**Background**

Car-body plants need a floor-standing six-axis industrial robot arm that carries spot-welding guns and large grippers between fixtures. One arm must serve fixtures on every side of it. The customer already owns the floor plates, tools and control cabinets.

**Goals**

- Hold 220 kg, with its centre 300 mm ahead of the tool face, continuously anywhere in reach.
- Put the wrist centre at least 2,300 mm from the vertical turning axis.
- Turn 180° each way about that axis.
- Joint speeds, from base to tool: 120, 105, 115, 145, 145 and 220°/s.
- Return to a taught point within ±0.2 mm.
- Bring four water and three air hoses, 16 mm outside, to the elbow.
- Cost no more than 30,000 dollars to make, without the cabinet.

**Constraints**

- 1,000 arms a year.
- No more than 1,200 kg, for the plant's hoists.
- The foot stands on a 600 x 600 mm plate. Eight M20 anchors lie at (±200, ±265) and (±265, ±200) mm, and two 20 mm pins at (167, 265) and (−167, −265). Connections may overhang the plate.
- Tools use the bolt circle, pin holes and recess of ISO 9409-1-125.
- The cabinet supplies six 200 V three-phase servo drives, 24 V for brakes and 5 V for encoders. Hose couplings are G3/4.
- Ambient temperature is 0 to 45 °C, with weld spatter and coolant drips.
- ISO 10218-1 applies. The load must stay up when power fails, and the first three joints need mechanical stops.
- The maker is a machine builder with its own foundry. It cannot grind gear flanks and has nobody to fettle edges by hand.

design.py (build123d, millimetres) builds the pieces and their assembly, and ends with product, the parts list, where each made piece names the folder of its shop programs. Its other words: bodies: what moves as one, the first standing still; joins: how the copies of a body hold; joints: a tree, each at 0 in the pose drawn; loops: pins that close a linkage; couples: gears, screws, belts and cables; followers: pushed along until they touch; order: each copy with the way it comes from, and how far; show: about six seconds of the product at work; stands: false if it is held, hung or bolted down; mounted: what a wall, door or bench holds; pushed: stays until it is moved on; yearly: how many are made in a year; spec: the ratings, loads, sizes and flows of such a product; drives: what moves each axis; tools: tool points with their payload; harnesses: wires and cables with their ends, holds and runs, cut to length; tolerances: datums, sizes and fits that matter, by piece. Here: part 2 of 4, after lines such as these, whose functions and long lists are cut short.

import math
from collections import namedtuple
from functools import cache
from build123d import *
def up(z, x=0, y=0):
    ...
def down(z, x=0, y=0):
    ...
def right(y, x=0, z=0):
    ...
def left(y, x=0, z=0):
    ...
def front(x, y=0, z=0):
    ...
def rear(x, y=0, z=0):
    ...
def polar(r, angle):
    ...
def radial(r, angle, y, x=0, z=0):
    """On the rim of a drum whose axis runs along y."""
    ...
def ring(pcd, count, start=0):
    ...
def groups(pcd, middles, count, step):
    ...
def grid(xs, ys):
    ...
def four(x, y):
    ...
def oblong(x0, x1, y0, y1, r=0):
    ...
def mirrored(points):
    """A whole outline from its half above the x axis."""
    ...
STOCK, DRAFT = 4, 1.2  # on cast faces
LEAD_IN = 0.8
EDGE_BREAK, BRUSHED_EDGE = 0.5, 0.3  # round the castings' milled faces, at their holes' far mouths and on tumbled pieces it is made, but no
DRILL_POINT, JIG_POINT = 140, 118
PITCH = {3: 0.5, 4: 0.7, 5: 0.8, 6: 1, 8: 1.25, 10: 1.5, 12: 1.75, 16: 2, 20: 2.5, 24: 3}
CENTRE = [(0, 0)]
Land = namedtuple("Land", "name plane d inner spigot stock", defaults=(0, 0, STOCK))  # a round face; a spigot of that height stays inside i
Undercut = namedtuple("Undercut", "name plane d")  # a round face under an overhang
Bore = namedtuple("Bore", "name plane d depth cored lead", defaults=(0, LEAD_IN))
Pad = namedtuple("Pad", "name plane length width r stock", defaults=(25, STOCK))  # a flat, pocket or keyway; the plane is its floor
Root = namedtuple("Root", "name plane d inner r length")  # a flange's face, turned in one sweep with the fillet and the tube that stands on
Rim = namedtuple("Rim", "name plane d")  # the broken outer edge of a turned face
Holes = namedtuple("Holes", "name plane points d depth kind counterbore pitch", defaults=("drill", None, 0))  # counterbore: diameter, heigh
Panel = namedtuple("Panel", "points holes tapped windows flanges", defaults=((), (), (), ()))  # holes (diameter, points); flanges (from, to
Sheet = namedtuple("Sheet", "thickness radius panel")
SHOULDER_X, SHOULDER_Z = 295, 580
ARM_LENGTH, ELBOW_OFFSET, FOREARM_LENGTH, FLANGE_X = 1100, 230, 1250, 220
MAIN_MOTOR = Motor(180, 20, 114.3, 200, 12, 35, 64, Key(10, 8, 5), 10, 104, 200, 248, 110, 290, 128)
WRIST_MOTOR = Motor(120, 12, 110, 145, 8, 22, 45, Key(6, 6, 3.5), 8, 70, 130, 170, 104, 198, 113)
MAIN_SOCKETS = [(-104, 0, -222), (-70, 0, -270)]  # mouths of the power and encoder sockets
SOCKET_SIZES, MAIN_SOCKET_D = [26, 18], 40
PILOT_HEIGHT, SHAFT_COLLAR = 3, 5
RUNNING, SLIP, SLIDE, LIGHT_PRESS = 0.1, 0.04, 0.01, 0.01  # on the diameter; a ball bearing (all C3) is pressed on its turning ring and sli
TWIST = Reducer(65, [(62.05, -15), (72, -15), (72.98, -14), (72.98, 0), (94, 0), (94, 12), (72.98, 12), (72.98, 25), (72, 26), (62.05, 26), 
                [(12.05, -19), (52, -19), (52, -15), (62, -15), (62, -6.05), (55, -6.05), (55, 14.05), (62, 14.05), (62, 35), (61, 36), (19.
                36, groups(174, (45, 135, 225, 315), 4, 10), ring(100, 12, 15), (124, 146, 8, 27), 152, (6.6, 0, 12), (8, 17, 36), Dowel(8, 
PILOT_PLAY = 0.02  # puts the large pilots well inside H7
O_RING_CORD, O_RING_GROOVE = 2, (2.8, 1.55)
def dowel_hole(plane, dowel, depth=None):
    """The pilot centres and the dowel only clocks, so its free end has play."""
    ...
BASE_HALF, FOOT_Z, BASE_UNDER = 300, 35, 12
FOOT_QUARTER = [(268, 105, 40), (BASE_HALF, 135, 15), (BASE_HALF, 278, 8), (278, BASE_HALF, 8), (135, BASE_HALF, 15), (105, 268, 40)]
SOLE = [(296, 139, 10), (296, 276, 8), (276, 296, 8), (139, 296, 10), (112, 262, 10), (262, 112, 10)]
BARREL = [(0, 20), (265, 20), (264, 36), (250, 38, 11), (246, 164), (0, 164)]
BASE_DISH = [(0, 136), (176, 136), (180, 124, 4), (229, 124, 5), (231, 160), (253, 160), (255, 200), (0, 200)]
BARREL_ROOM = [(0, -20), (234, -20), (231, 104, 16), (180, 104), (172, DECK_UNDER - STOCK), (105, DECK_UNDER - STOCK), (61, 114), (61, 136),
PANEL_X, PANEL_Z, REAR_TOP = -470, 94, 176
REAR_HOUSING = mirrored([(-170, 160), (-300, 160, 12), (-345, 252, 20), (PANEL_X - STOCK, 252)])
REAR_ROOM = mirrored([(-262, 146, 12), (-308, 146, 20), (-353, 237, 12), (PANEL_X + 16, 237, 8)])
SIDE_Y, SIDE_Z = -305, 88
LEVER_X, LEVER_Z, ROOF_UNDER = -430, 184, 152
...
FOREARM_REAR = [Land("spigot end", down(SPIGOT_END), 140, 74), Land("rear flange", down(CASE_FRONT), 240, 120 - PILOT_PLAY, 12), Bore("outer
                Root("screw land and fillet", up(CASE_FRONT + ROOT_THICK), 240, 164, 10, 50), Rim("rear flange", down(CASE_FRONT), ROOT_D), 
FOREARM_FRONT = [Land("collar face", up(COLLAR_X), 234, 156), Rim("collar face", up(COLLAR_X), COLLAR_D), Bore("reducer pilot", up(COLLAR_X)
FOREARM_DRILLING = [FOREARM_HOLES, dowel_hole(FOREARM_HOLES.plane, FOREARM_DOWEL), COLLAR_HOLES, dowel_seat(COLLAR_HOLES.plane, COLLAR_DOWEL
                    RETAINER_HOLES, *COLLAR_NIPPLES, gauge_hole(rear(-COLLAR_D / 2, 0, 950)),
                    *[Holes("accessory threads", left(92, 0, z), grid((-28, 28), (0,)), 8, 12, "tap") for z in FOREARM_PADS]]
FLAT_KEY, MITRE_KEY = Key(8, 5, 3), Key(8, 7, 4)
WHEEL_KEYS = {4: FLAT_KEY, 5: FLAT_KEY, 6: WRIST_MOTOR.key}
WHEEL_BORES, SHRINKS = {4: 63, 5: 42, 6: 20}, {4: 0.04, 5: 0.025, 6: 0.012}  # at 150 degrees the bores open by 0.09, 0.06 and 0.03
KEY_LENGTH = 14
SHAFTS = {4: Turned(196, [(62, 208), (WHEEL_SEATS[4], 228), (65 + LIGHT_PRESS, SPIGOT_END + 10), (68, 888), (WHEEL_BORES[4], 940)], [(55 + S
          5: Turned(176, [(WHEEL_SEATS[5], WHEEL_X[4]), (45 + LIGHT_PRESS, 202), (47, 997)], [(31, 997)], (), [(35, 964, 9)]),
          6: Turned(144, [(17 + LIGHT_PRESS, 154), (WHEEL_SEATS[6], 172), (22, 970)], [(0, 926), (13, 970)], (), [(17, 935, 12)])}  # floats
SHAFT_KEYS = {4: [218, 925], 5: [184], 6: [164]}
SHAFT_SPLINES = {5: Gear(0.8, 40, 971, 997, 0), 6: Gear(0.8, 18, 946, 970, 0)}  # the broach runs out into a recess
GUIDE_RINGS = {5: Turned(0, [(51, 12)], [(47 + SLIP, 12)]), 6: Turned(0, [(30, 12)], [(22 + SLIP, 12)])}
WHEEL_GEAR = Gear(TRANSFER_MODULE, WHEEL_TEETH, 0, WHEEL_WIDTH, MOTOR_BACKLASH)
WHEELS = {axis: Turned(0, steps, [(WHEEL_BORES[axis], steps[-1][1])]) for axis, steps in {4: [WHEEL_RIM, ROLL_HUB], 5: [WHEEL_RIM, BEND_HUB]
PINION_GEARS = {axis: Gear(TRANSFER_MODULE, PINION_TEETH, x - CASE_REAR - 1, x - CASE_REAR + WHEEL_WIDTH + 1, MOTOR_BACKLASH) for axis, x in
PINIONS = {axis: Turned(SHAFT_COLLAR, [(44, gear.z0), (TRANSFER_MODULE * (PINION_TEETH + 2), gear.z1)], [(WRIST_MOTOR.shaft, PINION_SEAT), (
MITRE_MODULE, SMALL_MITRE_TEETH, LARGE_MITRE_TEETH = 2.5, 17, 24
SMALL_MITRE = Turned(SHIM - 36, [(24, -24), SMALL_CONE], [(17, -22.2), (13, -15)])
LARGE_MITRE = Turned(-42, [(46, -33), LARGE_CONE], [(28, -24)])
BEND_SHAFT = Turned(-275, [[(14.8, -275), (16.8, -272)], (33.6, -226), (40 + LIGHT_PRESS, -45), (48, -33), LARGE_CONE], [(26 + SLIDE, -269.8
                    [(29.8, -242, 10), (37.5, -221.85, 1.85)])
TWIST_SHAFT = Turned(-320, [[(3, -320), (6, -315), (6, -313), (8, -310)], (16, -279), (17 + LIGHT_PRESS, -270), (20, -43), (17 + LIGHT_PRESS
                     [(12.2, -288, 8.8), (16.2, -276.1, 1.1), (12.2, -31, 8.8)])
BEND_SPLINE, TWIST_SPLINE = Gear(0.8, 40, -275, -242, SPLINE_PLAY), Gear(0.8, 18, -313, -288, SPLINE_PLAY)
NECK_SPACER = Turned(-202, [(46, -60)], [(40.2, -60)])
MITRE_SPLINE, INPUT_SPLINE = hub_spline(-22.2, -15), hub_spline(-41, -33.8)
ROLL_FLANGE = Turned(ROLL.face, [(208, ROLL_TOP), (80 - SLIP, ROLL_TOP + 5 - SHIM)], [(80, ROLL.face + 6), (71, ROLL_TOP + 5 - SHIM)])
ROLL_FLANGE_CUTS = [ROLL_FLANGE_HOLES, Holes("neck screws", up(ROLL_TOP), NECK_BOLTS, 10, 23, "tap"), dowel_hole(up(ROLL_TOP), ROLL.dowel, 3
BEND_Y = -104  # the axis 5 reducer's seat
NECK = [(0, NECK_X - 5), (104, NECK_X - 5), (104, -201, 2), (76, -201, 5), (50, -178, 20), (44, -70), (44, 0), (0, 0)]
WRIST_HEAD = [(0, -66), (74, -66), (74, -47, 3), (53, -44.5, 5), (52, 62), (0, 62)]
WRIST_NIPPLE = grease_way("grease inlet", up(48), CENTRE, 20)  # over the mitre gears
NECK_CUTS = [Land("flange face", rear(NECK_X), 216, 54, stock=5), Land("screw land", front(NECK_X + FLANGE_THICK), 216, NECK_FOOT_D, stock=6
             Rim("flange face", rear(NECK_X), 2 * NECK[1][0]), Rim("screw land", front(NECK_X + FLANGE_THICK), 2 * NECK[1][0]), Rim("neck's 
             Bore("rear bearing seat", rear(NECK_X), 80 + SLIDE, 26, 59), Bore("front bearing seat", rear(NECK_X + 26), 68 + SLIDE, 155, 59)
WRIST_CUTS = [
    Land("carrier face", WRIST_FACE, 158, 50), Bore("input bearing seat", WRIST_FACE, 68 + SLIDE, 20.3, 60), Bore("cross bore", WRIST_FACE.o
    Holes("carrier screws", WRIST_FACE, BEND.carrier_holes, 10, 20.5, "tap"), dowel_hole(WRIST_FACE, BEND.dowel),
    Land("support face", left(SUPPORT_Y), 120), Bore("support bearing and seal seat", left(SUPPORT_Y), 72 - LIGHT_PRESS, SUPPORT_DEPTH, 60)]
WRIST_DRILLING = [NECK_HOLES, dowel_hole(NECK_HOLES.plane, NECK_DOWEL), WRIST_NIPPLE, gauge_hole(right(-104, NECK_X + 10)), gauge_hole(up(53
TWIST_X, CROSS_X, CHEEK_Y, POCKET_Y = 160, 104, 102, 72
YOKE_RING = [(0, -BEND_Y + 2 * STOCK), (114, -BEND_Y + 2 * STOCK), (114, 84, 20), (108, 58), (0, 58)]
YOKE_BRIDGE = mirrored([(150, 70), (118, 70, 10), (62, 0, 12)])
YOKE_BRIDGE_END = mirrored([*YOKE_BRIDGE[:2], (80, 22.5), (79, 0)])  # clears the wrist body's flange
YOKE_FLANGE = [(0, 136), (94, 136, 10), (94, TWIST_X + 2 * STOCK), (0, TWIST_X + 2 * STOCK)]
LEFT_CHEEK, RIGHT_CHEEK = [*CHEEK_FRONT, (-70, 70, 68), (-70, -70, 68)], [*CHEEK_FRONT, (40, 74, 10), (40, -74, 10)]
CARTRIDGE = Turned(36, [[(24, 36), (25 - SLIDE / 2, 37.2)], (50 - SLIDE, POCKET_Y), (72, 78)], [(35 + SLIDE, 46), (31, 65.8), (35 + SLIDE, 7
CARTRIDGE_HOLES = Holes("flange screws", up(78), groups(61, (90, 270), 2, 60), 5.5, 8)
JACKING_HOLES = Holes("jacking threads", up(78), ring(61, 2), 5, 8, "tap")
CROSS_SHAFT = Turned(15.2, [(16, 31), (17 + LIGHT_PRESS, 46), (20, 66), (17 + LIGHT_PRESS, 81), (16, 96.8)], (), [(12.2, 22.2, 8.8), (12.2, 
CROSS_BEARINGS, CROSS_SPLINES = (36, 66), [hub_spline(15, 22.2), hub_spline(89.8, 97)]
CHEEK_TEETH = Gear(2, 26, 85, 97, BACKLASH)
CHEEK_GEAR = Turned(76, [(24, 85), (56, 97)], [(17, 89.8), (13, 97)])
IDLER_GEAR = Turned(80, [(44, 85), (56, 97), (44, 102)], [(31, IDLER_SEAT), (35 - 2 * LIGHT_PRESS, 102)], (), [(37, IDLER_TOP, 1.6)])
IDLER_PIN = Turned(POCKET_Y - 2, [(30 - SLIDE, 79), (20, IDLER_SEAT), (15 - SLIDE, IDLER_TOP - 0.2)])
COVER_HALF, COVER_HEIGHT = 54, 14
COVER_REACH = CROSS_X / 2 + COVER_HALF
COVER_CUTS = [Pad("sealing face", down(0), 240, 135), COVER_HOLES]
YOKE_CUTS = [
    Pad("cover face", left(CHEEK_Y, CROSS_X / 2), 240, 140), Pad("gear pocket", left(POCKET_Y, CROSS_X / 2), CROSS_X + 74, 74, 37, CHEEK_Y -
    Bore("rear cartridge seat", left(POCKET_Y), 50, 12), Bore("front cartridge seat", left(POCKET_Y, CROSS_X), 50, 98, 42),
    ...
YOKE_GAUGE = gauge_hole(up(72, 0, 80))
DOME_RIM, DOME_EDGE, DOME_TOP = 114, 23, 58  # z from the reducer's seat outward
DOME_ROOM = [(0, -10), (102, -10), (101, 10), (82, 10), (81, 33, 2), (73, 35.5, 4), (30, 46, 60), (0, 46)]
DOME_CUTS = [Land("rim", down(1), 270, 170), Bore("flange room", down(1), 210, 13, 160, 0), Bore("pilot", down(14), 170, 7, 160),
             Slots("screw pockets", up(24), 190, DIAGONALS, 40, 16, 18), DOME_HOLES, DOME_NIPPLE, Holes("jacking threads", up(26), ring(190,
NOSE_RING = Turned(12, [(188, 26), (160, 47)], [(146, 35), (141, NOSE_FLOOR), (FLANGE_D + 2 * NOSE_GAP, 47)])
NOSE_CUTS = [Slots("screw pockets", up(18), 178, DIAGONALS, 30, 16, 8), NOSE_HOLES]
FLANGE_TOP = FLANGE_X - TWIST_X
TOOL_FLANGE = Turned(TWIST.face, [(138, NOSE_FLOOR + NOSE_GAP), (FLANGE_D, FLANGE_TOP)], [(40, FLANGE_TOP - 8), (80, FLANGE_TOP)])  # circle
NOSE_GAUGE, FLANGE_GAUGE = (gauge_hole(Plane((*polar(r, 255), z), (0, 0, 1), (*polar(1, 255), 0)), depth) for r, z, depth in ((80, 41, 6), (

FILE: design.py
FLANGE_DRILLING = [dowel_hole(down(TWIST.face), TWIST.dowel), FLANGE_GAUGE]
FLANGE_HOLES = Holes("carrier screws", up(FLANGE_TOP - 10), TWIST.carrier_holes, 9, 16, "drill", (14, 10))
FLANGE_CUTS = [FLANGE_HOLES, Holes("tool threads", up(FLANGE_TOP), groups(125, (90, 270), 5, 30), 10, 16, "tap"), Holes("tool pin holes, H7", up(FLANGE_TOP), ring(125, 2), 10, 16, "ream")]

# ---- Cable clamps and sheet metal
LOOM_D, TRUNK_D, BRANCH_D, PACK_D, CLAMP_WALL, CLAMP_LENGTH, CLAMP_FOOT = 40, 31.5, 34, 54, 6, 30, 8


def clamp_holes(d, x, y, upright=True):
    reach = d / 2 + CLAMP_WALL + 7
    return [(x, y + s * reach) if upright else (x + s * reach, y) for s in (-1, 1)]


BRACKET_SHEET = (6, 8)  # thickness, bend radius
LOOM_OUT, PACK_OUT = 47, 137
ARM_BRACKET = Sheet(*BRACKET_SHEET, Panel([(-42, -60), (36, -60, 8), (36, 60, 8), (-42, 60)], [(9, BRACKET_HOLES[0].points)], flanges=[
    ((-42, 60), (-42, -60), Panel([(0, 0), (120, 0), (120, 24, 5), (88, 44, 10), (88, 186, 8), (32, 186, 8), (32, 44, 10), (0, 24, 5)],
                                  tapped=[(6, clamp_holes(LOOM_D, 60, LOOM_OUT) + clamp_holes(PACK_D, 60, PACK_OUT))]))]))
LOOM_HEIGHT, PACK_HEIGHT = 104, 199
MAST_LOOM, MAST_PACK, MAST_HEIGHT = 424, 650, 700  # the mast leaves the loom 0.65 m along axis 1 to twist in, and the hoses 0.9 m
POST_FOOT = Panel([(-36, -20), (36, -20), (36, 16, 6), (-36, 16, 6)], [(9, MAST_HOLES.points)])
CABLE_POST = Sheet(*BRACKET_SHEET, POST_FOOT._replace(flanges=[
    (*POST_FOOT.points[:2], Panel([(0, 0), (72, 0), (72, 40), (56, 252, 8), (16, 252, 8), (0, 40)],
                                  tapped=[(6, clamp_holes(LOOM_D, 36, LOOM_HEIGHT) + clamp_holes(PACK_D, 36, PACK_HEIGHT))]))]))
CABLE_MAST = Sheet(*BRACKET_SHEET, POST_FOOT._replace(flanges=[
    (*POST_FOOT.points[:2], Panel([(0, 0), (72, 0), (72, MAST_HEIGHT), (0, MAST_HEIGHT, 8)], tapped=[(6, clamp_holes(LOOM_D, 36, MAST_LOOM) + clamp_holes(PACK_D, 36, MAST_PACK))],
                                  flanges=[((72, 12), (72, MAST_HEIGHT), Panel([(0, 0), (MAST_HEIGHT - 12, 0), (MAST_HEIGHT - 12, 24, 8), (0, 24, 8)]))]))]))
LOOM_IN, PACK_IN = 23, 77
ENTRY_EDGE = [(-50, TUNNEL_TOP - ENTRY_Z), (50, TUNNEL_TOP - ENTRY_Z)]
ENTRY_BRACKET = Sheet(*BRACKET_SHEET, Panel([*ENTRY_EDGE, (50, 12, 6), (-50, 12, 6)], [(9, ENTRY_HOLES[0].points)], flanges=[  # comes out with its clamp and harness
    (*ENTRY_EDGE, Panel([(0, 0), (100, 0), (100, 92, 8), (0, 92, 8)], tapped=[(6, clamp_holes(LOOM_D, 50, LOOM_IN, False) + clamp_holes(PACK_D, 50, PACK_IN, False))]))]))
ELBOW_CLAMP, TIE_X = (66, 80), -200
ELBOW_BRACKET = Sheet(*BRACKET_SHEET, Panel([(42, -37), (42, 68, 6), (-80, 68, 8), (-80, 140, 16), (-116, 140, 16), (-116, 68, 8), (TIE_X - 14, 68, 6), (TIE_X - 14, 40, 6), (-38, 24, 10), (12, -37, 10)],
                                  [(9, ELBOW_BRACKET_HOLES.points), (12, [(-98, 122)])], flanges=[
    ((42, -37), (42, 45), Panel([(0, 0), (82, 0), (82, 60, 4), (112, 60, 6), (112, 98, 8), (20, 98, 8), (0, 40, 8)], tapped=[(6, clamp_holes(LOOM_D, *ELBOW_CLAMP, False))]))]))
BOARD = (120, 80, 1.6)
BOARD_SPOT, BOARD_HOLES, STANDOFF = (138, 0), four(54, 34), 12
BATTERY_SPOT, BATTERY_HOLES = (56, 0), grid((0,), (-34, 34))
FLOOR_COVER = Sheet(6, 0, Panel(  # water from a leaking hose runs out by its five large holes
    [(258, -100, 8), (258, 100, 8), (100, 258, 8), (-100, 258, 8), (-255, 103, 8), (-306, 103, 8), (-306, 160, 8), (-348, 247, 8), (-469, 247, 4),
     (-469, -247, 4), (-348, -247, 8), (-306, -160, 8), (-306, -103, 8), (-255, -103, 8), (-100, -258, 8), (-100, -302, 8), (100, -302, 8), (100, -258, 8)],
    [(6.6, [(x, -y) for x, y in FLOOR_HOLES.points]), (10, CENTRE + four(120, 120))]))
POWER_SOCKET, SIGNAL_SOCKET = 103, 83  # hole spacings of size 16B and 10B bulkhead housings, 32 across
POWER_SPOTS, SIGNAL_SPOTS = [(-170, 0), (-110, 0)], [(10, 0), (-50, 0)]
SOCKET_SPOTS = [(POWER_SOCKET, spot) for spot in POWER_SPOTS] + [(SIGNAL_SOCKET, spot) for spot in SIGNAL_SPOTS]
SOCKET_HOLES = [(x + u, y + v) for size, (x, y) in SOCKET_SPOTS for u, v in four(16, size / 2)]
INSERT_Z = 17
CODING = [(0, 1), (2, 3), (0, 3), (1, 2)]  # the corners of each socket's insert that carry a coding pin; its plug has pins in the other two


def insert_corners(spacing):
    return four(13.5, spacing / 2 - 13)


CONNECTOR_PANEL = Sheet(4, 4, Panel(  # the board and battery come out with it
    [(-248, -80, 5), (248, -80, 5), (248, 82), (-248, 82)],
    [(6.6, PANEL_HOLES.points), (4.2, [(BOARD_SPOT[0] + x, y) for x, y in BOARD_HOLES])], [(4, SOCKET_HOLES + [(BATTERY_SPOT[0] + x, y) for x, y in BATTERY_HOLES])],
    [oblong(x - 17.5, x + 17.5, y - size / 2 + 8.5, y + size / 2 - 8.5, 2) for size, (x, y) in SOCKET_SPOTS],
    [((248, 82), (-248, 82), Panel(oblong(0, 496, 0, 120), flanges=[
        ((496, 6), (496, 120), Panel([(0, 0), (114, 0), (114, 70, 4), (80, 70, 8), (0, 24, 6)])),
        ((0, 120), (0, 6), Panel([(0, 0), (114, 0), (114, 24, 6), (34, 70, 8), (0, 70, 4)]))]))]))
BOX_HALF, BOX_DEPTH, BOX_TOP, BOX_WALL = 150, 196, 195, 181
COUPLING_SPOTS = grid((84, 128), (66, 144)) + grid((62, 106, 150), (105,))
SPARE_SPOT, BONDING_SPOT = (25, 38), (174, 96)  # a plugged hole for one more coupling, and the earthing screw
CLINCH_NUT = [(2.5, -1.4), (3.2, -1.4), (3.2, 0), (4.35, 0), (4.35, 2), (2.5, 2)]
BOX_COVER_HOLES = grid((-134, 134), (24, 173))


def box_wall(holes, at_rear):
    span = BOX_DEPTH - 8
    near, far = ((0, BOX_WALL), (0, 6)), ((span, 6), (span, BOX_WALL))

    def along(z, edge):
        return abs(BOX_TOP - 4 - z - edge[1][1])

    inner, outer = (near, far) if at_rear else (far, near)
    return Panel(oblong(0, span, 0, BOX_WALL), holes, flanges=[
        (*inner, Panel(oblong(0, BOX_WALL - 6, 0, 48), [(9, [(along(SIDE_Z + z, inner), BOX_HALF - 4 - x) for x, z in SIDE_HOLES.points if x > 0])])),
        (*outer, Panel(oblong(0, BOX_WALL - 6, 0, 22), [(6.4, [(along(z, outer), BOX_HALF - 4 - x) for x, z in BOX_COVER_HOLES if x > 0])]))])


BOX_CORNERS = [p[:2] for p in oblong(4 - BOX_HALF, BOX_HALF - 4, 4 - BOX_DEPTH / 2, BOX_DEPTH / 2 - 4)]
SERVICE_BOX = Sheet(2, 2, Panel(BOX_CORNERS, flanges=[(BOX_CORNERS[1], BOX_CORNERS[2], box_wall([(27, [SPARE_SPOT]), (6.4, [BONDING_SPOT])], False)),
                                                      (BOX_CORNERS[3], BOX_CORNERS[0], box_wall([(27, COUPLING_SPOTS)], True)),
                                                      ((-96, BOX_CORNERS[0][1]), (96, BOX_CORNERS[0][1]), Panel(oblong(0, 192, 0, 46)))]))
BOX_COVER = Sheet(2, 2, Panel([(-BOX_HALF, -BOX_TOP, 4), (BOX_HALF, -BOX_TOP, 4), (BOX_HALF, -10), (-BOX_HALF, -10)], [(6, [(x, -z) for x, z in BOX_COVER_HOLES])],
                              flanges=[((BOX_HALF, -10), (-BOX_HALF, -10), Panel(oblong(0, 2 * BOX_HALF, 0, BOX_DEPTH - 4)))]))
JUNCTION_COVER = Sheet(4, 0, Panel(oblong(-110, 110, -88, 88, 14), [(6.6, JUNCTION_HOLES.points)]))


# ================================================================ sketches and features

def path(points):
    """The closed line round the corners, as (from, to) for a straight and (from, through, to) for an arc."""
    turns = []
    for before, corner, after in zip(points[-1:] + points[:-1], points, points[1:] + points[:1]):
        here = Vector(*corner[:2])
        if len(corner) < 3 or not corner[2]:
            turns.append((here,))
            continue
        a, b = (Vector(*before[:2]) - here).normalized(), (Vector(*after[:2]) - here).normalized()
        half = math.acos(a.dot(b)) / 2
        run, rise = corner[2] / math.tan(half), corner[2] / math.sin(half) - corner[2]
        turns.append((here + a * run, here + (a + b).normalized() * rise, here + b * run))
    steps = []
    for turn, following in zip(turns, turns[1:] + turns[:1]):
        if len(turn) == 3:
            steps.append(turn)
        if (following[0] - turn[-1]).length > 1e-6:
            steps.append((turn[-1], following[0]))
    return steps


def outline(points):
    return Face(Wire([Edge.make_line(*step) if len(step) == 2 else Edge.make_three_point_arc(*step) for step in path(points)]))


def disc(d, x=0, y=0):
    return Pos(x, y) * Face(Wire.make_circle(d / 2))


def spots(plane, points, z=0):
    return [plane.location * Pos(x, y, z) for x, y in points]


def spin(profile, plane=Plane.XY, mode=Mode.ADD):
    """Revolves a profile (radius, z) about the plane's normal."""
    revolve(plane.location * Plane.XZ.location * outline(profile), Axis(plane.origin, plane.z_dir), mode=mode)


def slab(points, plane, height, mode=Mode.ADD):
    extrude(plane.location * outline(points), height, plane.z_dir, mode=mode)


def rod(d, plane, height, mode=Mode.ADD):
    extrude(plane.location * disc(d), height, plane.z_dir, mode=mode)


def inset(points, by):
    """The outline moved inward."""
    flat = [Vector(*p[:2]) for p in points]
    way = math.copysign(1, sum(a.cross(b).Z for a, b in zip(flat, flat[1:] + flat[:1])))
    moved = []
    for before, here, after, corner in zip(flat[-1:] + flat[:-1], flat, flat[1:] + flat[:1], points):
        a, b = (Vector(0, 0, way).cross(step.normalized()) for step in (here - before, after - here))
        there = here + (a + b) * (by / (1 + a.dot(b)))
        moved.append((there.X, there.Y, *corner[2:]))
    return moved


def boss(points, plane, height, edge=0, draft=0, both_edges=False, mode=Mode.ADD):
    """A cast block that stands on the plane, with draft and a rounded top edge."""
    with BuildPart() as block:
        loft([outline(points), Pos(0, 0, height) * outline(inset(points, height * math.tan(math.radians(draft))))], ruled=True) if draft else slab(points, Plane.XY, height)
        if edge:
            rims = block.edges().group_by(Axis.Z)
            fillet(rims[-1] + rims[0] if both_edges else rims[-1], edge)
    add(plane.location * block.part, mode=mode)


def wedge(points, plane, thick, edge=0):
    """A cast plate that stands across the parting, with draft on both faces toward +v."""
    with BuildPart() as block:
        loft([Rot(DRAFT, 0, 0) * outline(points), Pos(0, 0, thick) * Rot(-DRAFT, 0, 0) * outline(points)], ruled=True)
        if edge:
            faces = block.faces().sort_by(Axis.Z)
            fillet(faces[0].edges() + faces[-1].edges(), edge)
    add(plane.location * block.part)


def draft_face(plane, d, inner=0, halves=(-1, 1)):
    """Gives a round cast face draft, down and up from the parting at z = 0."""
    for way in halves:
        slanted = Plane(plane.origin, plane.x_dir, plane.z_dir + (0, 0, way * math.tan(math.radians(DRAFT))))
        spin(oblong(inner / 2, d / 2, 0, 3 * STOCK), slanted, Mode.SUBTRACT)


def both_halves(parting):
    """Makes the drag half of a casting the mirror image of its cope half."""
    split(bisect_by=parting)
    mirror(about=parting)


def blend(part, radius, *middles):
    """Rounds the inside corners of a casting whose edges have these middles."""
    fillet([min(part.edges(), key=lambda edge: (edge @ 0.5 - Vector(middle)).length) for middle in middles], radius)


def buffer_lug(seat, centre, points, width):
    """A cast lug behind a buffer; its outline's u points to the axis."""
    inward = math.copysign(1, seat.y_dir.dot(centre - seat.origin))
    boss([(inward * u, *rest) for u, *rest in points], Plane(seat.from_local_coords((-30, 0, 0)), seat.y_dir, seat.x_dir), width, 5, both_edges=True)


def tap_drill(holes):
    """Diameter and full depth of the drilled hole."""
    if holes.kind == "tap":
        pitch = holes.pitch or PITCH[holes.d]
        return round(holes.d - pitch + 1e-6, 1), holes.depth + 2 * pitch
    return {"ream": (holes.d - 0.3, holes.depth + 2), "jig ream": (holes.d - 0.3, holes.depth)}.get(holes.kind, (holes.d, holes.depth))


def drill_cone(d, angle=DRILL_POINT):
    return d / 2 / math.tan(math.radians(angle / 2))


def drill(holes):
    core, deep = tap_drill(holes)
    mouth = [(0, holes.counterbore[1]), (holes.counterbore[0] / 2, holes.counterbore[1]), (holes.counterbore[0] / 2, 0)] if holes.counterbore else [(0, 0)]
    below = [(core / 2, -z) for z in sorted({holes.depth, deep}) if core < holes.d]
    tip = deep + drill_cone(core, JIG_POINT if holes.kind.startswith("jig") else DRILL_POINT)
    with BuildPart() as hole:
        spin(mouth + [(holes.d / 2, 0), (holes.d / 2, -holes.depth)] + below + [(0, -tip)])
    add([place * hole.part for place in spots(holes.plane, holes.points)], mode=Mode.SUBTRACT)


def arc_slot(pcd, middle, span, width):
    a, b, near, far = middle - span / 2, middle + span / 2, (pcd - width) / 2, (pcd + width) / 2
    tips = [Vector(polar(pcd / 2, end)) + Vector(polar(width / 2, end + turn)) for end, turn in ((a, -90), (b, 90))]
    arcs = [(polar(far, a), polar(far, middle), polar(far, b)), (polar(far, b), tips[1], polar(near, b)), (polar(near, b), polar(near, middle), polar(near, a)), (polar(near, a), tips[0], polar(far, a))]
    return Face(Wire([Edge.make_three_point_arc(*arc) for arc in arcs]))


def machine(cuts):
    """Takes the machined features off the part that is being built."""
    for cut in cuts:
        if isinstance(cut, Holes):
            drill(cut)
        elif isinstance(cut, Bore):
            r = cut.d / 2
            mouth = [(r, -cut.lead), (r + cut.lead, 0)] if cut.lead else [(r, 0)]
            spin([(0, -cut.depth), (r, -cut.depth), *mouth, (0, 0)], cut.plane, Mode.SUBTRACT)
        elif isinstance(cut, Land):
            r, top = cut.inner / 2, cut.spigot or cut.stock
            edge = [(r - LEAD_IN, top), (r, top - LEAD_IN)] if cut.spigot else [(r, top)]
            spin([(r, 0), (cut.d / 2, 0), (cut.d / 2, top), *edge], cut.plane, Mode.SUBTRACT)
        elif isinstance(cut, Root):
            spin([(cut.inner / 2, 0, cut.r), (cut.d / 2, 0), (cut.d / 2, cut.length), (cut.inner / 2, cut.length)], cut.plane, Mode.SUBTRACT)
        elif isinstance(cut, Rim):
            r = cut.d / 2
            spin([(r - 2 * EDGE_BREAK, EDGE_BREAK), (r + EDGE_BREAK, -2 * EDGE_BREAK), (r + EDGE_BREAK, EDGE_BREAK)], cut.plane, Mode.SUBTRACT)
        elif isinstance(cut, Undercut):
            rod(cut.d, cut.plane, STOCK, Mode.SUBTRACT)
        elif isinstance(cut, Pad):
            slab(oblong(-cut.length / 2, cut.length / 2, -cut.width / 2, cut.width / 2, cut.r), cut.plane, cut.stock, Mode.SUBTRACT)
        else:
            extrude([cut.plane.location * arc_slot(cut.pcd, middle, cut.span, cut.width) for middle in cut.middles], cut.stock, cut.plane.z_dir, mode=Mode.SUBTRACT)


def stepped(start, steps):
    """The corners (radius, z) along a row of diameters; a list among them is a cone's own corners."""
    points, z = [], start
    for step in steps:
        points += step if isinstance(step, list) else [(step[0] / 2, z), (step[0] / 2, step[1])]
        z = points[-1][1]
    return points


def turned_sides(piece):
    """The outside and the inside of a turned piece, with the edges at its two ends chamfered."""
    outer = stepped(piece.start, piece.outer)
    inner = stepped(piece.start, piece.inner or [(0, outer[-1][1])])
    for side, way in ((outer, -1), (inner, 1)):
        (r0, z0), (r1, z1) = side[0], side[-1]
        if r1 and side[-2][0] == r1:
            side[-1:] = [(r1, z1 - EDGE_BREAK), (r1 + way * EDGE_BREAK, z1)]
        if r0 and side[1][0] == r0:
            side[:1] = [(r0 + way * EDGE_BREAK, z0), (r0, z0 + EDGE_BREAK)]
    return outer, inner


def turn(piece):
    outer, inner = turned_sides(piece)
    spin(outer + inner[::-1])
    for d, z, width in piece.grooves:
        spin(oblong(d / 2, d, z, z + width), mode=Mode.SUBTRACT)
    for d, z, width in piece.recesses:
        rod(d, up(z), width, Mode.SUBTRACT)


def half_tooth(module, teeth, r, backlash):
    """Half the angle of a 20 degree involute tooth at that radius."""
    pitch, pressure = module * teeth / 2, math.radians(20)
    roll = math.acos(min(1, pitch * math.cos(pressure) / r))
    return math.degrees((math.pi * module / 2 - backlash) / (2 * pitch) + math.tan(pressure) - pressure - math.tan(roll) + roll)


def flank(module, teeth, backlash, low=-1.25, high=1.25, count=5):
    """(radius, half angle) up one flank."""
    pitch = module * teeth / 2
    root, tip = pitch + low * module, pitch + high * module
    foot = max(root, pitch * math.cos(math.radians(20)))
    radii = [root] * (foot - root > 1e-6) + [foot + (tip - foot) * k / (count - 1) for k in range(count)]
    return [(r, half_tooth(module, teeth, r, backlash)) for r in radii]


def hob(gear):
    """Cuts the gaps of a spur gear or spline; a tooth stands on +x."""
    step, side = 360 / gear.teeth, flank(gear.module, gear.teeth, gear.backlash)
    one, other = [Vector(polar(r, a)) for r, a in side], [Vector(polar(r, step - a)) for r, a in side]
    edges = [Edge.make_line(one[0], other[0]), Edge.make_line(one[-1], other[-1])]
    for points in (one, other):
        edges += [Edge.make_three_point_arc(*points[-5::2])] + [Edge.make_line(*points[:2])] * (len(points) > 5)
    gap = Face(Wire(edges))
    extrude([Pos(0, 0, gear.z0) * Rot(0, 0, k * step) * gap for k in range(gear.teeth)], gear.z1 - gear.z0, (0, 0, 1), mode=Mode.SUBTRACT)


def spline_socket(gear):
    side = flank(gear.module, gear.teeth, -SLIDE, -1.1, 1.15, 4)
    return [polar(r, 360 * k / gear.teeth + way * a) for k in range(gear.teeth) for way in (-1, 1) for r, a in side[::-way]]


def broach(spline):
    slab(spline_socket(spline), up(spline.z0), spline.z1 - spline.z0, Mode.SUBTRACT)


def mitre_gap(teeth):
    """Half the gap on the back cone as (across, height over the pitch cone): the root's middle, then the foot, middle and top of the flank."""
    virtual = teeth * math.sqrt(2)
    pitch = MITRE_MODULE * virtual / 2
    side = [polar(r, 180 / virtual - half_tooth(MITRE_MODULE, virtual, r, BACKLASH)) for r in (pitch + k * MITRE_MODULE for k in (-0.85, 0.15, 1.3))]
    return [(0, -1.35 * MITRE_MODULE)] + [(across, along - pitch) for along, across in side]


def back_cone(teeth, across, height):
    r = MITRE_MODULE * teeth / 2
    return Vector(r + height * math.sqrt(0.5), across, -r + height * math.sqrt(0.5))


def cut_mitre(teeth):
    """Cuts the gaps of a straight mitre gear; a tooth stands on +x."""
    root, *side = mitre_gap(teeth)
    sections = []
    for size in (0.5, 1.08):
        one, other = ([back_cone(teeth, way * across, height) * size for across, height in side] for way in (1, -1))
        sections.append(Wire([Edge.make_three_point_arc(other[0], back_cone(teeth, *root) * size, one[0]), Edge.make_three_point_arc(*one),
                              Edge.make_line(one[-1], other[-1]), Edge.make_three_point_arc(*other[::-1])]))
    gap = Solid.make_loft(sections, ruled=True)
    add([Rot(0, 0, (k + 0.5) * 360 / teeth) * gap for k in range(teeth)], mode=Mode.SUBTRACT)


def keyway_top(bore, key):
    return bore / 2 + key.height - key.depth + 0.3


def hub_keyway(bore, key, z0, z1):
    slab(oblong(0, keyway_top(bore, key), -key.width / 2, key.width / 2), up(z0), z1 - z0, Mode.SUBTRACT)


def key_seat(d, key, z, length):
    return Pad("keyway", Plane((d / 2 - key.depth, 0, z), (0, 0, 1), (1, 0, 0)), length, key.width, key.width / 2, key.depth + 0.5)


def feather(seat, key):
    slab(oblong(-seat.length / 2, seat.length / 2, -seat.r, seat.r, seat.r), seat.plane, key.height)


def panels(sheet, panel=None, plane=Plane.XY):
    """Each flat of a bent piece with the plane of its outer face, the first one first."""
    panel, reach = panel or sheet.panel, sheet.radius + sheet.thickness
    found = [(panel, plane)]
    for a, b, flange in panel.flanges:
        a, b = plane.from_local_coords(a), plane.from_local_coords(b)
        out = (b - a).normalized().cross(plane.z_dir)
        found += panels(sheet, flange, Plane(b + (out + plane.z_dir) * reach, a - b, -out))
    return found


def sheet_flat(panel, thickness, bends, broken):
    """One flat of a bent piece. bends: a point on each side that runs on into a bend. Small holes stay square, for their threads and clinch nuts."""
    with BuildPart() as part:
        slab(panel.points, Plane.XY, thickness)
        openings = [disc(d, *point) for d, points in (*panel.holes, *panel.tapped) for point in points] + [outline(window) for window in panel.windows]
        if openings:
            extrude(openings, thickness, (0, 0, 1), mode=Mode.SUBTRACT)
        if broken:
            chamfer([edge for edge in part.edges().filter_by(Plane.XY) if not (edge.is_closed and edge.radius < 5) and all(edge.distance_to(bend + (0, 0, edge.center().Z)) > broken for bend in bends)], broken)
    return part.part


def fold(sheet, broken=0):
    """broken: the chamfer on the cut edges."""
    for number, (panel, plane) in enumerate(panels(sheet)):
        sides = [(a, b) for a, b, _ in panel.flanges] + [panel.points[:2]] * bool(number)
        add(plane.location * sheet_flat(panel, sheet.thickness, [(Vector(a[:2]) + b[:2]) / 2 for a, b in sides], broken))
        for a, b, _ in panel.flanges:
            a, b, lift = plane.from_local_coords(a), plane.from_local_coords(b), plane.z_dir * sheet.thickness
            section = Face(Wire.make_polygon([a, b, b + lift, a + lift]))
            revolve(section.chamfer_2d(broken, broken, section.vertices()) if broken else section, Axis(a + plane.z_dir * (sheet.radius + sheet.thickness), a - b), 90)

# ================================================================ castings

@cache
def base_skin():
    with BuildPart() as part:
        plate = [(*polar(math.hypot(x, y), math.degrees(math.atan2(y, x)) + quarter), r) for quarter in (0, 90, 180, 270) for x, y, r in FOOT_QUARTER]
        boss(plate, up(BASE_UNDER), FOOT_Z - BASE_UNDER, 3, DRAFT)
        for quarter in (0, 90, 180, 270):
            boss(SOLE, down(BASE_UNDER).rotated((0, 0, quarter)), BASE_UNDER + STOCK, draft=3)
        spin(BARREL)
        boss(REAR_HOUSING, up(BASE_UNDER), REAR_TOP - BASE_UNDER, draft=DRAFT)
        rod(600, PANEL_HOLES.plane, STOCK + 1, Mode.SUBTRACT)
        loft([Pos(0, 0, z) * outline(oblong(-half, half, SIDE_Y, -150, 10)) for z, half in ((BASE_UNDER, 144), (158, 141))], ruled=True)
        boss(oblong(-105, 105, 205, 266, 14), up(BASE_UNDER), 150, 6, 1.5)
        spin(BASE_DISH, mode=Mode.SUBTRACT)
        blend(part, 8, (-253, 0, 160), (142, -203, 103), (-142, -203, 103))
        boss(mirrored([(-305, 158, 12), (PANEL_X + 3, 72, 12)]), up(REAR_TOP - 2), LEVER_Z + STOCK - REAR_TOP + 2, draft=8)
        for seat in RING_SEATS:
            boss(oblong(RING_D / 2 - STOCK - 2, RING_D / 2 + 50, -40, 40, 10), seat.offset(-10), RING_HEIGHT + 10, 3, 3)
        for x, y in EYE_HOLES.points:
            spin([(0, FOOT_Z - 2), (28, FOOT_Z - 2), (26, EYE_SEAT + STOCK), (0, EYE_SEAT + STOCK)], up(0, x, y))
    return part.part


@cache
def base_room():
    with BuildPart() as part:
        boss(oblong(-129, 129, SIDE_Y + 22, -150, 14), up(FOOT_Z - 3), 113, 8, both_edges=True)
        rod(492, up(104), 60, Mode.SUBTRACT)
        boss(oblong(-92, 92, 150, 251, 14), up(FOOT_Z - 3), 70, 8, both_edges=True)
        spin(BARREL_ROOM)
        boss(REAR_ROOM, up(-20), REAR_TOP + 8, draft=1.1)
        slab([(-230, REAR_TOP), (-170, ROOF_UNDER, 20), (170, ROOF_UNDER, 20), (230, REAR_TOP)], front(PANEL_X), 215, Mode.SUBTRACT)
        rod(28, DRAIN_PLANE, -85, Mode.SUBTRACT)
        slab(oblong(-56, 56, -30, 18, 6), front(ENTRY_X, 0, ENTRY_Z), 10, Mode.SUBTRACT)
        boss(oblong(-300, -120, -75, 75, 10), up(-20), TUNNEL_TOP + 20, 8, 2)
        boss(oblong(-68, 68, SIDE_Y - 40, -120, 10), up(-20), TUNNEL_TOP + 20, 8, 2)
        slab(oblong(-205, 205, -55, 55, 14), rear(PANEL_X + 30, 0, PANEL_Z), 70)
        split(bisect_by=up(BASE_UNDER))
    return part.part


def make_base():
    with BuildPart() as part:
        add(base_skin())
        add(base_room(), mode=Mode.SUBTRACT)
        machine(BASE_CUTS)
    return part.part


@cache
def turret_skin():
    with BuildPart() as part:
        loft([Pos(0, 0, z) * outline(oblong(x0, x1, y0, y1, 22)) for z, x0, x1, y0, y1 in UPRIGHT])
        rod(400, left(-80, SHOULDER_X, SHOULDER_Z), 240, Mode.SUBTRACT)
        spin(SHOULDER_DRUM, SHOULDER_SEAT)
        spin(DISC)
        boss(oblong(-95, 95, MOTOR_1_Y - 95, MOTOR_1_Y + 95, 18), up(217), MOTOR_1_Z + STOCK - 217)
        slab(PLINTH, up(PLINTH_Z), MOTOR_1_Z + STOCK - PLINTH_Z)
        blend(part, 4, (102, 93, MOTOR_1_Z + STOCK))
        boss([(-60, SHELF_Y, 12), (-60, -150), (-200, -80), (-256, -80, 12), (-256, -165, 20), (-240, -185, 20), (-240, SHELF_Y, 12)], up(SHELF_Z + STOCK - 46), 46)
        boss(oblong(-172, -98, 36, 88, 8), up(245), MAST_Z + STOCK - 245)
        boss(oblong(12, 68, 217, 263, 8), right(-200), 105, 5)
        for x in (-130, 130):
            boss(oblong(x - 26, x + 26, -263, -217, 8), left(200), 100, 5)
        boss(SWIVEL_DOG, up(LEVER_Z + 2), 56, 3, both_edges=True)
        slab([(60, -296), (76, -258, 40), (140, -216), (60, -216)], up(220), 18)
        slab([(250, 285), (398, 298, 12), (420, 400), (250, 400)], right(-6), -6 - SHOULDER_Y + STOCK)
        extrude(Pos(0, 0, 217) * arc_slot(510, -35, 30, 24), 22, (0, 0, 1))
        for seat in BUFFER_SEATS:
            buffer_lug(seat, SHOULDER_SEAT.origin, [(60, 0), (-34, 0, 8), (-30, -34, 16), (75, -100)], 68)
        blend(part, 4, (159, 50, SHOULDER_Z))
        boss([(26, 60), (26, -34), (98, 46), (98, 60)], BUFFER_SEATS[0].offset(-30), 24)
        spin([(0, -12), (14, -12), (12, 0, 2), (0, 0)], SHOULDER_GAUGE.plane)
    return part.part


@cache
def turret_room():
    with BuildPart() as part:
        spin(DISC_ROOM)
        rod(76, up(229, 0, MOTOR_1_Y), 96)
        spin(REDUCER_ROOM, SHOULDER_SEAT)
        boss([(-20, UPRIGHT_FLOOR, 12), *UPRIGHT_ROOM, (110, 420, 14), (-20, 420, 12)], right(WINDOW_Y), 61, 10, both_edges=True)
        boss([(REAR_WALL_X, UPRIGHT_FLOOR, 12), *UPRIGHT_ROOM, (REAR_WALL_X, 407, 12)], right(74), 50, 10, both_edges=True)
    return part.part


def make_turret():
    with BuildPart() as part:
        add(turret_skin())
        add(turret_room(), mode=Mode.SUBTRACT)
        machine(TURRET_CUTS + TURRET_SLANTED)
    return part.part


@cache
def anchor_skin():
    with BuildPart() as part:
        wedge([(62, -86, 12), (58, 86, 12), (-58, 86, 12), (-62, -86, 12)], up(-STOCK - 1).rotated((0, 0, -90)), 33, 3)
        for y in (-52, 26):
            wedge([(10, -50), (ANCHOR_HEIGHT - 16, -35), (ANCHOR_HEIGHT - 16, 35), (10, 50)], Plane.ZX.offset(y), 26, 4)
        blend(part, 4, (0, -52, 28), (0, 26, 28))
        for near, far in ((-CLEVIS_HALF - STOCK, -CLEVIS_GAP / 2), (CLEVIS_GAP / 2, CLEVIS_HALF)):
            wedge(oblong(ANCHOR_HEIGHT - 44, ANCHOR_HEIGHT + 44, -44, 44, 44), Plane.ZX.offset(near), far - near)
        both_halves(Plane.YZ)
    return part.part


@cache
def anchor_room():
    with BuildPart() as part:
        rod(PIN_CORE, left(-90, 0, ANCHOR_HEIGHT), 180)
    return part.part


def make_spring_anchor():
    with BuildPart() as part:
        add(anchor_skin())
        add(anchor_room(), mode=Mode.SUBTRACT)
        machine(ANCHOR_CUTS)
    return part.part


def arm_section(z, x0, x1, inner, outer, wall=0):
    """The lower arm's rounded box section at one height."""
    corners = [(x0 + wall, inner - wall), (x1 - wall, inner - wall), (x1 - wall - 10, outer + wall), (x0 + wall + 6, outer + wall)]
    return Pos(0, 0, z) * outline([(*corner, max(r - wall, 8)) for corner, r in zip(corners, ARM_CORNERS)])


def spring_relief(depth=250):
    """The gas spring's room in the lower arm, with a fillet under its slanted roof."""
    high, low = (Vector(x, RELIEF_Y, z) for x, z, *_ in SPRING_RELIEF[:2])
    with BuildPart() as room:
        slab(SPRING_RELIEF, right(RELIEF_Y), depth)
        slab([(0, 0, RELIEF_FILLET), (depth, 0), (depth, -500), (0, -500)], Plane(high, (0, -1, 0), high - low), -1000, Mode.INTERSECT)
    return room.part


@cache
def arm_skin():
    with BuildPart() as part:
        loft([arm_section(*row) for row in ARM_ROWS])
        loft([Pos(0, 0, z) * outline(oblong(x0, x1, y0, y1, 20)) for z, x0, x1, y0, y1 in HORN])
        blend(part, 14, (197, -309, 245))
        add(spring_relief(), mode=Mode.SUBTRACT)
        spin(ARM_FOOT, right(0))
        spin(ARM_HEAD, right(0, 0, ARM_LENGTH))
        spin([(0, STOCK), (60, STOCK, 6), (61, -2 * CLEVIS_HALF - 8, 12), (0, -2 * CLEVIS_HALF - 8)], CLEVIS_SEAT)
        slab(CLEVIS_SLOT, right(SPRING_Y + CLEVIS_GAP / 2), CLEVIS_GAP, Mode.SUBTRACT)
        spin([(0, -90), (DOG_D / 2 + 8, -90), (DOG_D / 2 + 8, -48, 6), (DOG_D / 2, -40, 6), (DOG_D / 2, 24, 12), (0, 24)], DOG_AXIS)
        for holes in BRACKET_HOLES:
            boss(oblong(-46, 44, -64, 64, 12), holes.plane.offset(-14), 14 + STOCK)
        for middle in ((152, -48, 222), (0, RELIEF_Y, 187)):
            blend(part, 14, middle)
        blend(part, 4, (110, -325, BRACKET_HEIGHTS[1]), (20, -321, BRACKET_HEIGHTS[0]))
        for seat in ELBOW_BUFFER_SEATS:
            buffer_lug(seat, Vector(0, 0, ARM_LENGTH), [(46, 0, 6), (-32, 0, 6), (-28, -30, 16), (22, -110, 10), (60, -90, 10)], 60)
        for holes in TRIP_HOLES:
            spin([(0, -6), (12, -6), (10.5, 0), (0, 0)], holes.plane)
        boss(oblong(-24, 24, -16, 16, 8), right(-310, 54, 300), 18, 3, 5)
        boss(oblong(-15, 15, -36, 36, 8), radial(146, 72, -220, 0, ARM_LENGTH), 24, 4)
        slab(oblong(-9, 9, -17, 17, 3), HEAD_SCALE.offset(-12), 12)
        extrude([place * disc(24) for place in spots(RIM_HOLES.plane, RIM_HOLES.points)], 20, (0, 1, 0))
    return part.part


@cache
def arm_room():
    with BuildPart() as part:
        loft([arm_section(*row, ARM_WALL) for row in ARM_ROWS])
        slab([(-260, 418), (150, 211), (260, 190), (260, -60), (-260, -60)], right(-137), 250, Mode.SUBTRACT)
        spin([(0, 20), (220, 20), (220, 124, 36), (170, 124), (170, 140), (0, 140)], right(0), Mode.SUBTRACT)
        spin([(0, 140), (243, 140), (204, 213, 14), (153, 213, 8), (153, 350), (0, 350)], right(0, 0, ARM_LENGTH), Mode.SUBTRACT)
        slab([(-200, 150), (260, 150), (260, 1010), (60, 1010), (-200, 940)], right(0), 400, Mode.INTERSECT)
        rod(PIN_CORE, CLEVIS_SEAT.offset(-150), 175)
        rod(60, CORE_HOLE, 90)
        spin(DOG_ROOM, DOG_AXIS)
        for x, z, width, height in ARM_WINDOWS:
            slab(oblong(-width / 2, width / 2, -height / 2, height / 2, width / 2 - 1), right(-290, x, z), 90)
        for profile, z in ((FOOT_ROOM, 0), (FOOT_CUP, 0), (HEAD_ROOM, ARM_LENGTH), (HEAD_CUP, ARM_LENGTH)):
            spin(profile, right(0, 0, z))
        extrude([place * disc(24) for place in spots(RIM_HOLES.plane, RIM_HOLES.points)], 20, (0, 1, 0), mode=Mode.SUBTRACT)
    return part.part


def make_lower_arm():
    with BuildPart() as part:
        add(arm_skin())
        add(arm_room(), mode=Mode.SUBTRACT)
        machine(ARM_CUTS + ARM_SLANTED)
    return part.part


@cache
def elbow_skin():
    with BuildPart() as part:
        boss(oblong(-128, 128, 86, 342, 22), front(CASE_REAR + 4), 110, 8)
        boss(oblong(JUNCTION_Y - 111, JUNCTION_Y + 111, -90, 90, 16), rear(JUNCTION_X + STOCK), 150, 8)
        spin(ELBOW_DRUM, ELBOW_SEAT)
        rod(ROOT_D, FOREARM_SEAT.offset(-30), 30 + STOCK)
        boss(ELBOW_WEB, right(-104), 26, 5, both_edges=True)
        slab(oblong(-124, 124, -61, 61, 14), rear(CASE_REAR + 6, 0, MOTOR_SPOTS[4][1]), 6 + STOCK)
        slab(oblong(-60, 60, -66, 60, 14), rear(CASE_REAR + 6, *MOTOR_SPOTS[6]), 6 + STOCK)
        slab(oblong(126, 222, 140, 324, 12), right(-112), -112 - ELBOW_Y + STOCK)
        boss(oblong(214, 238, -48, 48, 8), up(325), 37, 3)
        blend(part, 8, (234, -61, 130), (214, 0, 342), (238, 0, 347))
        blend(part, 4, (130, -58, 41))
        blend(part, 4, (124, -33, 160))
        blend(part, DRUM_FILLET, (124, -82, 133))
    return part.part


@cache
def elbow_room():
    with BuildPart() as part:
        boss(oblong(JUNCTION_Y - 90, JUNCTION_Y + 90, -76, 76, 18), rear(JUNCTION_X + 40), 172, 8)
        spin([(0, 0), (216, 0), (216, -40, 10), (182, -82, 16), (0, -92)], ELBOW_SEAT, Mode.SUBTRACT)
        boss(GEAR_ROOM, front(CASE_REAR + 22), 76, 6, both_edges=True)
        spin(ELBOW_DRUM, ELBOW_SEAT, Mode.SUBTRACT)
        slab(mirrored([(0, 44), (STOP_SOCKET.depth + 28, 38, 20)]), front(CASE_REAR, ELBOW_Y, STOP_SOCKET.plane.origin.Z), 110, Mode.SUBTRACT)
        spin([(0, 130), (25, 130), (23, 153), (0, 153)], front(0, 0, ELBOW_OFFSET), Mode.SUBTRACT)
        rod(112, FOREARM_SEAT.offset(-50), 120)
        rod(STOP_SOCKET.cored, STOP_THREAD.plane.offset(STOCK), 70)
        for spot in MOTOR_SPOTS.values():
            rod(70, rear(CASE_REAR + 30, *spot), 70)
        spin(REDUCER_ROOM, ELBOW_SEAT)
    return part.part


def make_elbow_housing():
    with BuildPart() as part:
        add(elbow_skin())
        add(elbow_room(), mode=Mode.SUBTRACT)
        machine(ELBOW_CUTS + [ELBOW_GAUGE])
    return part.part


@cache
def forearm_skin():
    with BuildPart() as part:
        spin(FOREARM)
        for holes in COLLAR_NIPPLES:
            rod(22, holes.plane.offset(-22), 22)
            rod(22, holes.plane, 14, Mode.SUBTRACT)
        for z in FOREARM_PADS:
            boss(oblong(-47, 47, -19, 19, 14), left(56, 0, z), 36, 3, 6)
            blend(part, 5, (0, 77, z + 17))
    return part.part


@cache
def forearm_room():
    with BuildPart() as part:
        spin(FOREARM_ROOM)
    return part.part


def make_forearm():
    with BuildPart() as part:
        add(forearm_skin())
        add(forearm_room(), mode=Mode.SUBTRACT)
        machine(FOREARM_REAR + FOREARM_FRONT + FOREARM_DRILLING)
    return part.part


@cache
def wrist_skin():
    with BuildPart() as part:
        spin(NECK, front(0))
        spin(WRIST_HEAD, left(0))
        blend(part, 3, (-30, 9, 43))
        for face in ((rear(NECK[0][1]), 216), (front(NECK[2][1]), 216, 158), (right(WRIST_HEAD[0][1]), 158), (left(WRIST_HEAD[-1][1]), 120)):
            draft_face(*face)
        rod(22, WRIST_NIPPLE.plane, 8, Mode.SUBTRACT)
    return part.part


@cache
def wrist_room():
    with BuildPart() as part:
        rod(60, left(-100), 200)
        rod(59, rear(0), 270)
    return part.part


def make_wrist_body():
    with BuildPart() as part:
        add(wrist_skin())
        add(wrist_room(), mode=Mode.SUBTRACT)
        machine(NECK_CUTS + WRIST_CUTS + WRIST_DRILLING)
    return part.part


@cache
def yoke_skin():
    with BuildPart() as part:
        spin(YOKE_FLANGE, front(0))
        for face in (rear(137), front(TWIST_X + 5)):
            draft_face(face, 200, halves=(1,))
        spin(YOKE_RING, right(0))
        wedge(RIGHT_CHEEK, right(-67), 33.5, 7)
        blend(part, 6, (108, -100, 35))
        for face in (left(-66), right(BEND_Y - 5)):
            draft_face(face, 244, halves=(1,))
        wedge(YOKE_BRIDGE, right(70), 111)
        slab(YOKE_BRIDGE_END, right(-30), 40)
        wedge(LEFT_CHEEK, right(CHEEK_Y - 3.5), 36.5, 7)
        wedge(oblong(-COVER_HALF, CROSS_X + COVER_HALF, -COVER_HALF, COVER_HALF, COVER_HALF - 2), right(CHEEK_Y + STOCK), 16 + STOCK)
        blend(part, 3, (-COVER_HALF, 98, 0))
        both_halves(Plane.XY)
        boss(oblong(-12, 12, -4, 4, 3), right(-99, 142, -24), 4, 2)
    return part.part


@cache
def yoke_room():
    with BuildPart() as part:
        rod(162, right(-63), 102)
        draft_face(left(-63), 170)
        rod(108, front(138), 60)
        rod(42, front(CROSS_X), 40)
        rod(42, left(-22, CROSS_X), POCKET_Y + 30)
        boss(oblong(-33, CROSS_X + 33, -33, 33, 32), right(CHEEK_Y + 30), CHEEK_Y + 30 - POCKET_Y - STOCK, 3)
    return part.part


def make_yoke():
    with BuildPart() as part:
        add(yoke_skin())
        add(yoke_room(), mode=Mode.SUBTRACT)
        machine(YOKE_CUTS + [YOKE_GAUGE])
    return part.part


@cache
def dome_skin():
    with BuildPart() as part:
        with BuildSketch(Plane.XZ) as section:
            with BuildLine():
                Polyline((0, DOME_TOP), (0, 1 - STOCK), (DOME_RIM, 1 - STOCK), (DOME_RIM - 1, DOME_EDGE))
                TangentArc((0, DOME_TOP), (DOME_RIM - 1, DOME_EDGE), tangent=(1, 0))
            make_face()
            fillet(section.vertices().sort_by_distance((DOME_RIM, DOME_EDGE))[0], 9)
        revolve(axis=Axis.Z)
    return part.part


def make_dome():
    with BuildPart() as part:
        add(dome_skin())
        spin(DOME_ROOM, mode=Mode.SUBTRACT)
        machine(DOME_CUTS)
    return part.part


@cache
def gear_cover_skin():
    with BuildPart() as part:
        boss(oblong(-COVER_REACH, COVER_REACH, -COVER_HALF, COVER_HALF, COVER_HALF - 2), up(-STOCK), COVER_HEIGHT + STOCK, 4, 3)
    return part.part


@cache
def gear_cover_room():
    with BuildPart() as part:
        boss(oblong(18 - COVER_REACH, COVER_REACH - 18, -36, 36, 33), up(-14), 22, 3, 3)
    return part.part


def make_gear_cover():
    with BuildPart() as part:
        add(gear_cover_skin())
        add(gear_cover_room(), mode=Mode.SUBTRACT)
        machine(COVER_CUTS)
    return part.part


# ================================================================ turned pieces and gears

def end_thread(plane):
    return Holes("end screw", plane, CENTRE, 5, 12, "tap")


SHAFT_SEATS = {axis: [key_seat(WHEEL_BORES[axis], WHEEL_KEYS[axis], z, KEY_LENGTH) for z in places] for axis, places in SHAFT_KEYS.items()}
CROSS_ENDS = [end_thread(up(CROSS_SHAFT.outer[-1][1])), end_thread(down(CROSS_SHAFT.start))]
TWIST_END, IDLER_END = end_thread(up(TWIST_SHAFT.outer[-1][1])), Holes("screw hole", up(IDLER_PIN.outer[-1][1]), CENTRE, 6.6, 29)


def turned(piece, cuts=()):
    with BuildPart() as part:
        turn(piece)
        machine(cuts)
    return part.part


def spur_gear(blank, teeth, key=None, spline=None):
    with BuildPart() as part:
        turn(blank)
        hob(teeth)
        if key:
            hub_keyway(blank.inner[0][0], key, blank.start, blank.inner[0][1])
        if spline:
            broach(spline)
    return part.part


def make_cable_tube():
    return turned(CABLE_TUBE)


def make_lever_pin():
    return turned(LEVER_PIN)


def make_stop_ring():
    return turned(STOP_RING, [RING_HOLE])


def make_elbow_stop():
    return turned(STOP_PIN)


def make_spring_pin():
    return turned(SPRING_PIN, [PIN_HOLES])


def make_centre_gear():
    with BuildPart() as part:
        turn(CENTRE_GEAR)
        drill(CENTRE_HOLES)
        hob(CENTRE_TEETH)
    return part.part

def make_swivel_pinion():
    return spur_gear(SWIVEL_PINION, SWIVEL_TEETH, MAIN_MOTOR.key)


def make_pinion(axis):
    return spur_gear(PINIONS[axis], PINION_GEARS[axis], WRIST_MOTOR.key)


def make_wheel(axis):
    return spur_gear(WHEELS[axis], WHEEL_GEAR, WHEEL_KEYS[axis])


def make_drive_shaft(axis):
    with BuildPart() as part:
        turn(SHAFTS[axis])
        machine(SHAFT_SEATS[axis])
        if axis in SHAFT_SPLINES:
            broach(SHAFT_SPLINES[axis])
    return part.part


def make_guide_ring(axis):
    return turned(GUIDE_RINGS[axis])


def make_roll_flange():
    return turned(ROLL_FLANGE, ROLL_FLANGE_CUTS)


def make_bend_shaft():
    with BuildPart() as part:
        turn(BEND_SHAFT)
        cut_mitre(LARGE_MITRE_TEETH)
        hob(BEND_SPLINE)
    return part.part


def make_twist_shaft():
    with BuildPart() as part:
        turn(TWIST_SHAFT)
        drill(TWIST_END)
        hob(TWIST_SPLINE)
        hob(MITRE_SPLINE)
    return part.part


def make_small_mitre():
    with BuildPart() as part:
        turn(SMALL_MITRE)
        cut_mitre(SMALL_MITRE_TEETH)
        broach(MITRE_SPLINE)
    return part.part


def make_large_mitre():
    with BuildPart() as part:
        turn(LARGE_MITRE)
        cut_mitre(LARGE_MITRE_TEETH)
        hub_keyway(LARGE_MITRE.inner[0][0], MITRE_KEY, LARGE_MITRE.start, LARGE_MITRE.inner[0][1])
    return part.part


def make_neck_spacer():
    return turned(NECK_SPACER)


def make_cartridge():
    return turned(CARTRIDGE, [CARTRIDGE_HOLES, JACKING_HOLES])


def make_cross_shaft():
    with BuildPart() as part:
        turn(CROSS_SHAFT)
        machine(CROSS_ENDS)
        for spline in CROSS_SPLINES:
            hob(spline)
    return part.part


def make_cheek_gear():
    return spur_gear(CHEEK_GEAR, CHEEK_TEETH, spline=CROSS_SPLINES[1])


def make_idler_gear():
    return spur_gear(IDLER_GEAR, CHEEK_TEETH)


def make_idler_pin():
    return turned(IDLER_PIN, [IDLER_END])


def make_nose_ring():
    return turned(NOSE_RING, NOSE_CUTS + [NOSE_GAUGE])


def make_tool_flange():
    return turned(TOOL_FLANGE, FLANGE_CUTS + FLANGE_DRILLING)


# ================================================================ sheet metal and the board

def sheet_metal(sheet, broken=0):
    with BuildPart() as part:
        fold(sheet, broken)
    return part.part


def make_stop_lever():
    return sheet_metal(LEVER)


def make_arm_bracket():
    return sheet_metal(ARM_BRACKET)


def make_cable_post():
    return sheet_metal(CABLE_POST)


def make_cable_mast():
    return sheet_metal(CABLE_MAST, BRUSHED_EDGE)


def make_entry_bracket():
    return sheet_metal(ENTRY_BRACKET)


def make_elbow_bracket():
    return sheet_metal(ELBOW_BRACKET)


def make_floor_cover():
    return sheet_metal(FLOOR_COVER, BRUSHED_EDGE)


def make_connector_panel():
    return sheet_metal(CONNECTOR_PANEL, BRUSHED_EDGE)


def make_service_box():
    return sheet_metal(SERVICE_BOX, BRUSHED_EDGE)


def make_service_box_cover():
    return sheet_metal(BOX_COVER, BRUSHED_EDGE)


def make_junction_cover():
    return sheet_metal(JUNCTION_COVER)


def make_encoder_board():
    with BuildPart() as part:
        with BuildSketch():
            Rectangle(*BOARD[:2])
            with Locations(*BOARD_HOLES):
                Circle(1.6, mode=Mode.SUBTRACT)
        extrude(amount=BOARD[2])
    return part.part


# ================================================================ bought parts

def revolved(profile):
    with BuildPart() as part:
        spin(profile)
    return part.part


def hexagon(across):
    return ring(across / math.cos(math.radians(30)), 6)


def octagon(across):
    return [(*p, 5) for p in ring(across / math.cos(math.radians(22.5)), 8, 22.5)]


def o_ring_groove(bore, z, way, plane=Plane.XY):
    r = (bore + O_RING_CORD) / 2
    spin(oblong(r - O_RING_GROOVE[0] / 2, r + O_RING_GROOVE[0] / 2, z, z + way * O_RING_GROOVE[1]), plane, Mode.SUBTRACT)


def plain_holes(d, points, z0, z1):
    extrude([Pos(0, 0, z0) * disc(d, *point) for point in points], z1 - z0, (0, 0, 1), mode=Mode.SUBTRACT)


def carrier_ways(d, points):
    plain_holes(d, points, -80, 80)
    for x, y in points:
        rod(8, Plane((x, y, -10), z_dir=(x, y, 0)), 100, Mode.SUBTRACT)


def make_motor_stator(motor):
    with BuildPart() as part:
        half = motor.frame / 2
        slab(oblong(-half, half, -half, half, motor.frame / 12), down(0), motor.flange)
        slab(octagon(motor.frame - 4), down(-motor.flange), motor.stator - motor.flange)
        for side in (0, 90, 180, 270):
            extrude([Rot(0, 0, side) * Pos(half - 2, y * half / 4, -motor.flange - 12) * outline(oblong(-2, 2, -2.5, 2.5)) for y in (-1, 0, 1)], motor.stator - motor.flange - 24, (0, 0, -1), mode=Mode.SUBTRACT)
        rod(motor.pilot - PILOT_PLAY, up(0), PILOT_HEIGHT)
        rod(motor.shaft + 8 + RUNNING, down(PILOT_HEIGHT), motor.cap, Mode.SUBTRACT)
        rod(motor.rotor + 1.4, down(-22), motor.stator - 36, Mode.SUBTRACT)
        plain_holes(motor.screw * 1.125, ring(motor.pcd, 4, 45), -motor.flange, 0)
        o_ring_groove(motor.o_ring, 0, -1)
    return part.part


def make_motor_rotor(motor):
    with BuildPart() as part:
        rod(motor.shaft - SLIDE, up(0), motor.reach)
        rod(motor.shaft + 8, down(SHAFT_COLLAR), motor.brake + SHAFT_COLLAR)
        rod(motor.rotor, down(-22.2), motor.stator - 36.4)
        rod(motor.rotor + 10, down(-motor.stator - 6), 6)  # brake disc
        rod(9, down(-motor.brake), 12)
        rod(48, down(-motor.brake - 12), 2)  # code disc
        feather(key_seat(motor.shaft, motor.key, motor.reach / 2 + 1, motor.reach - 16), motor.key)
        rod(motor.end_screw, down(motor.reach), 24, Mode.SUBTRACT)
    return part.part


def make_motor_brake(motor):
    with BuildPart() as part:
        boss(octagon(motor.frame - 6), down(-motor.stator), motor.brake - motor.stator, 4)
        rod(motor.rotor + 14, down(-motor.stator), 12.3, Mode.SUBTRACT)
        rod(motor.shaft + 14, down(-motor.stator), motor.brake, Mode.SUBTRACT)
        if motor is not WRIST_MOTOR:
            rod(MAIN_SOCKET_D, front(*MAIN_SOCKETS[0]), 20)
    return part.part
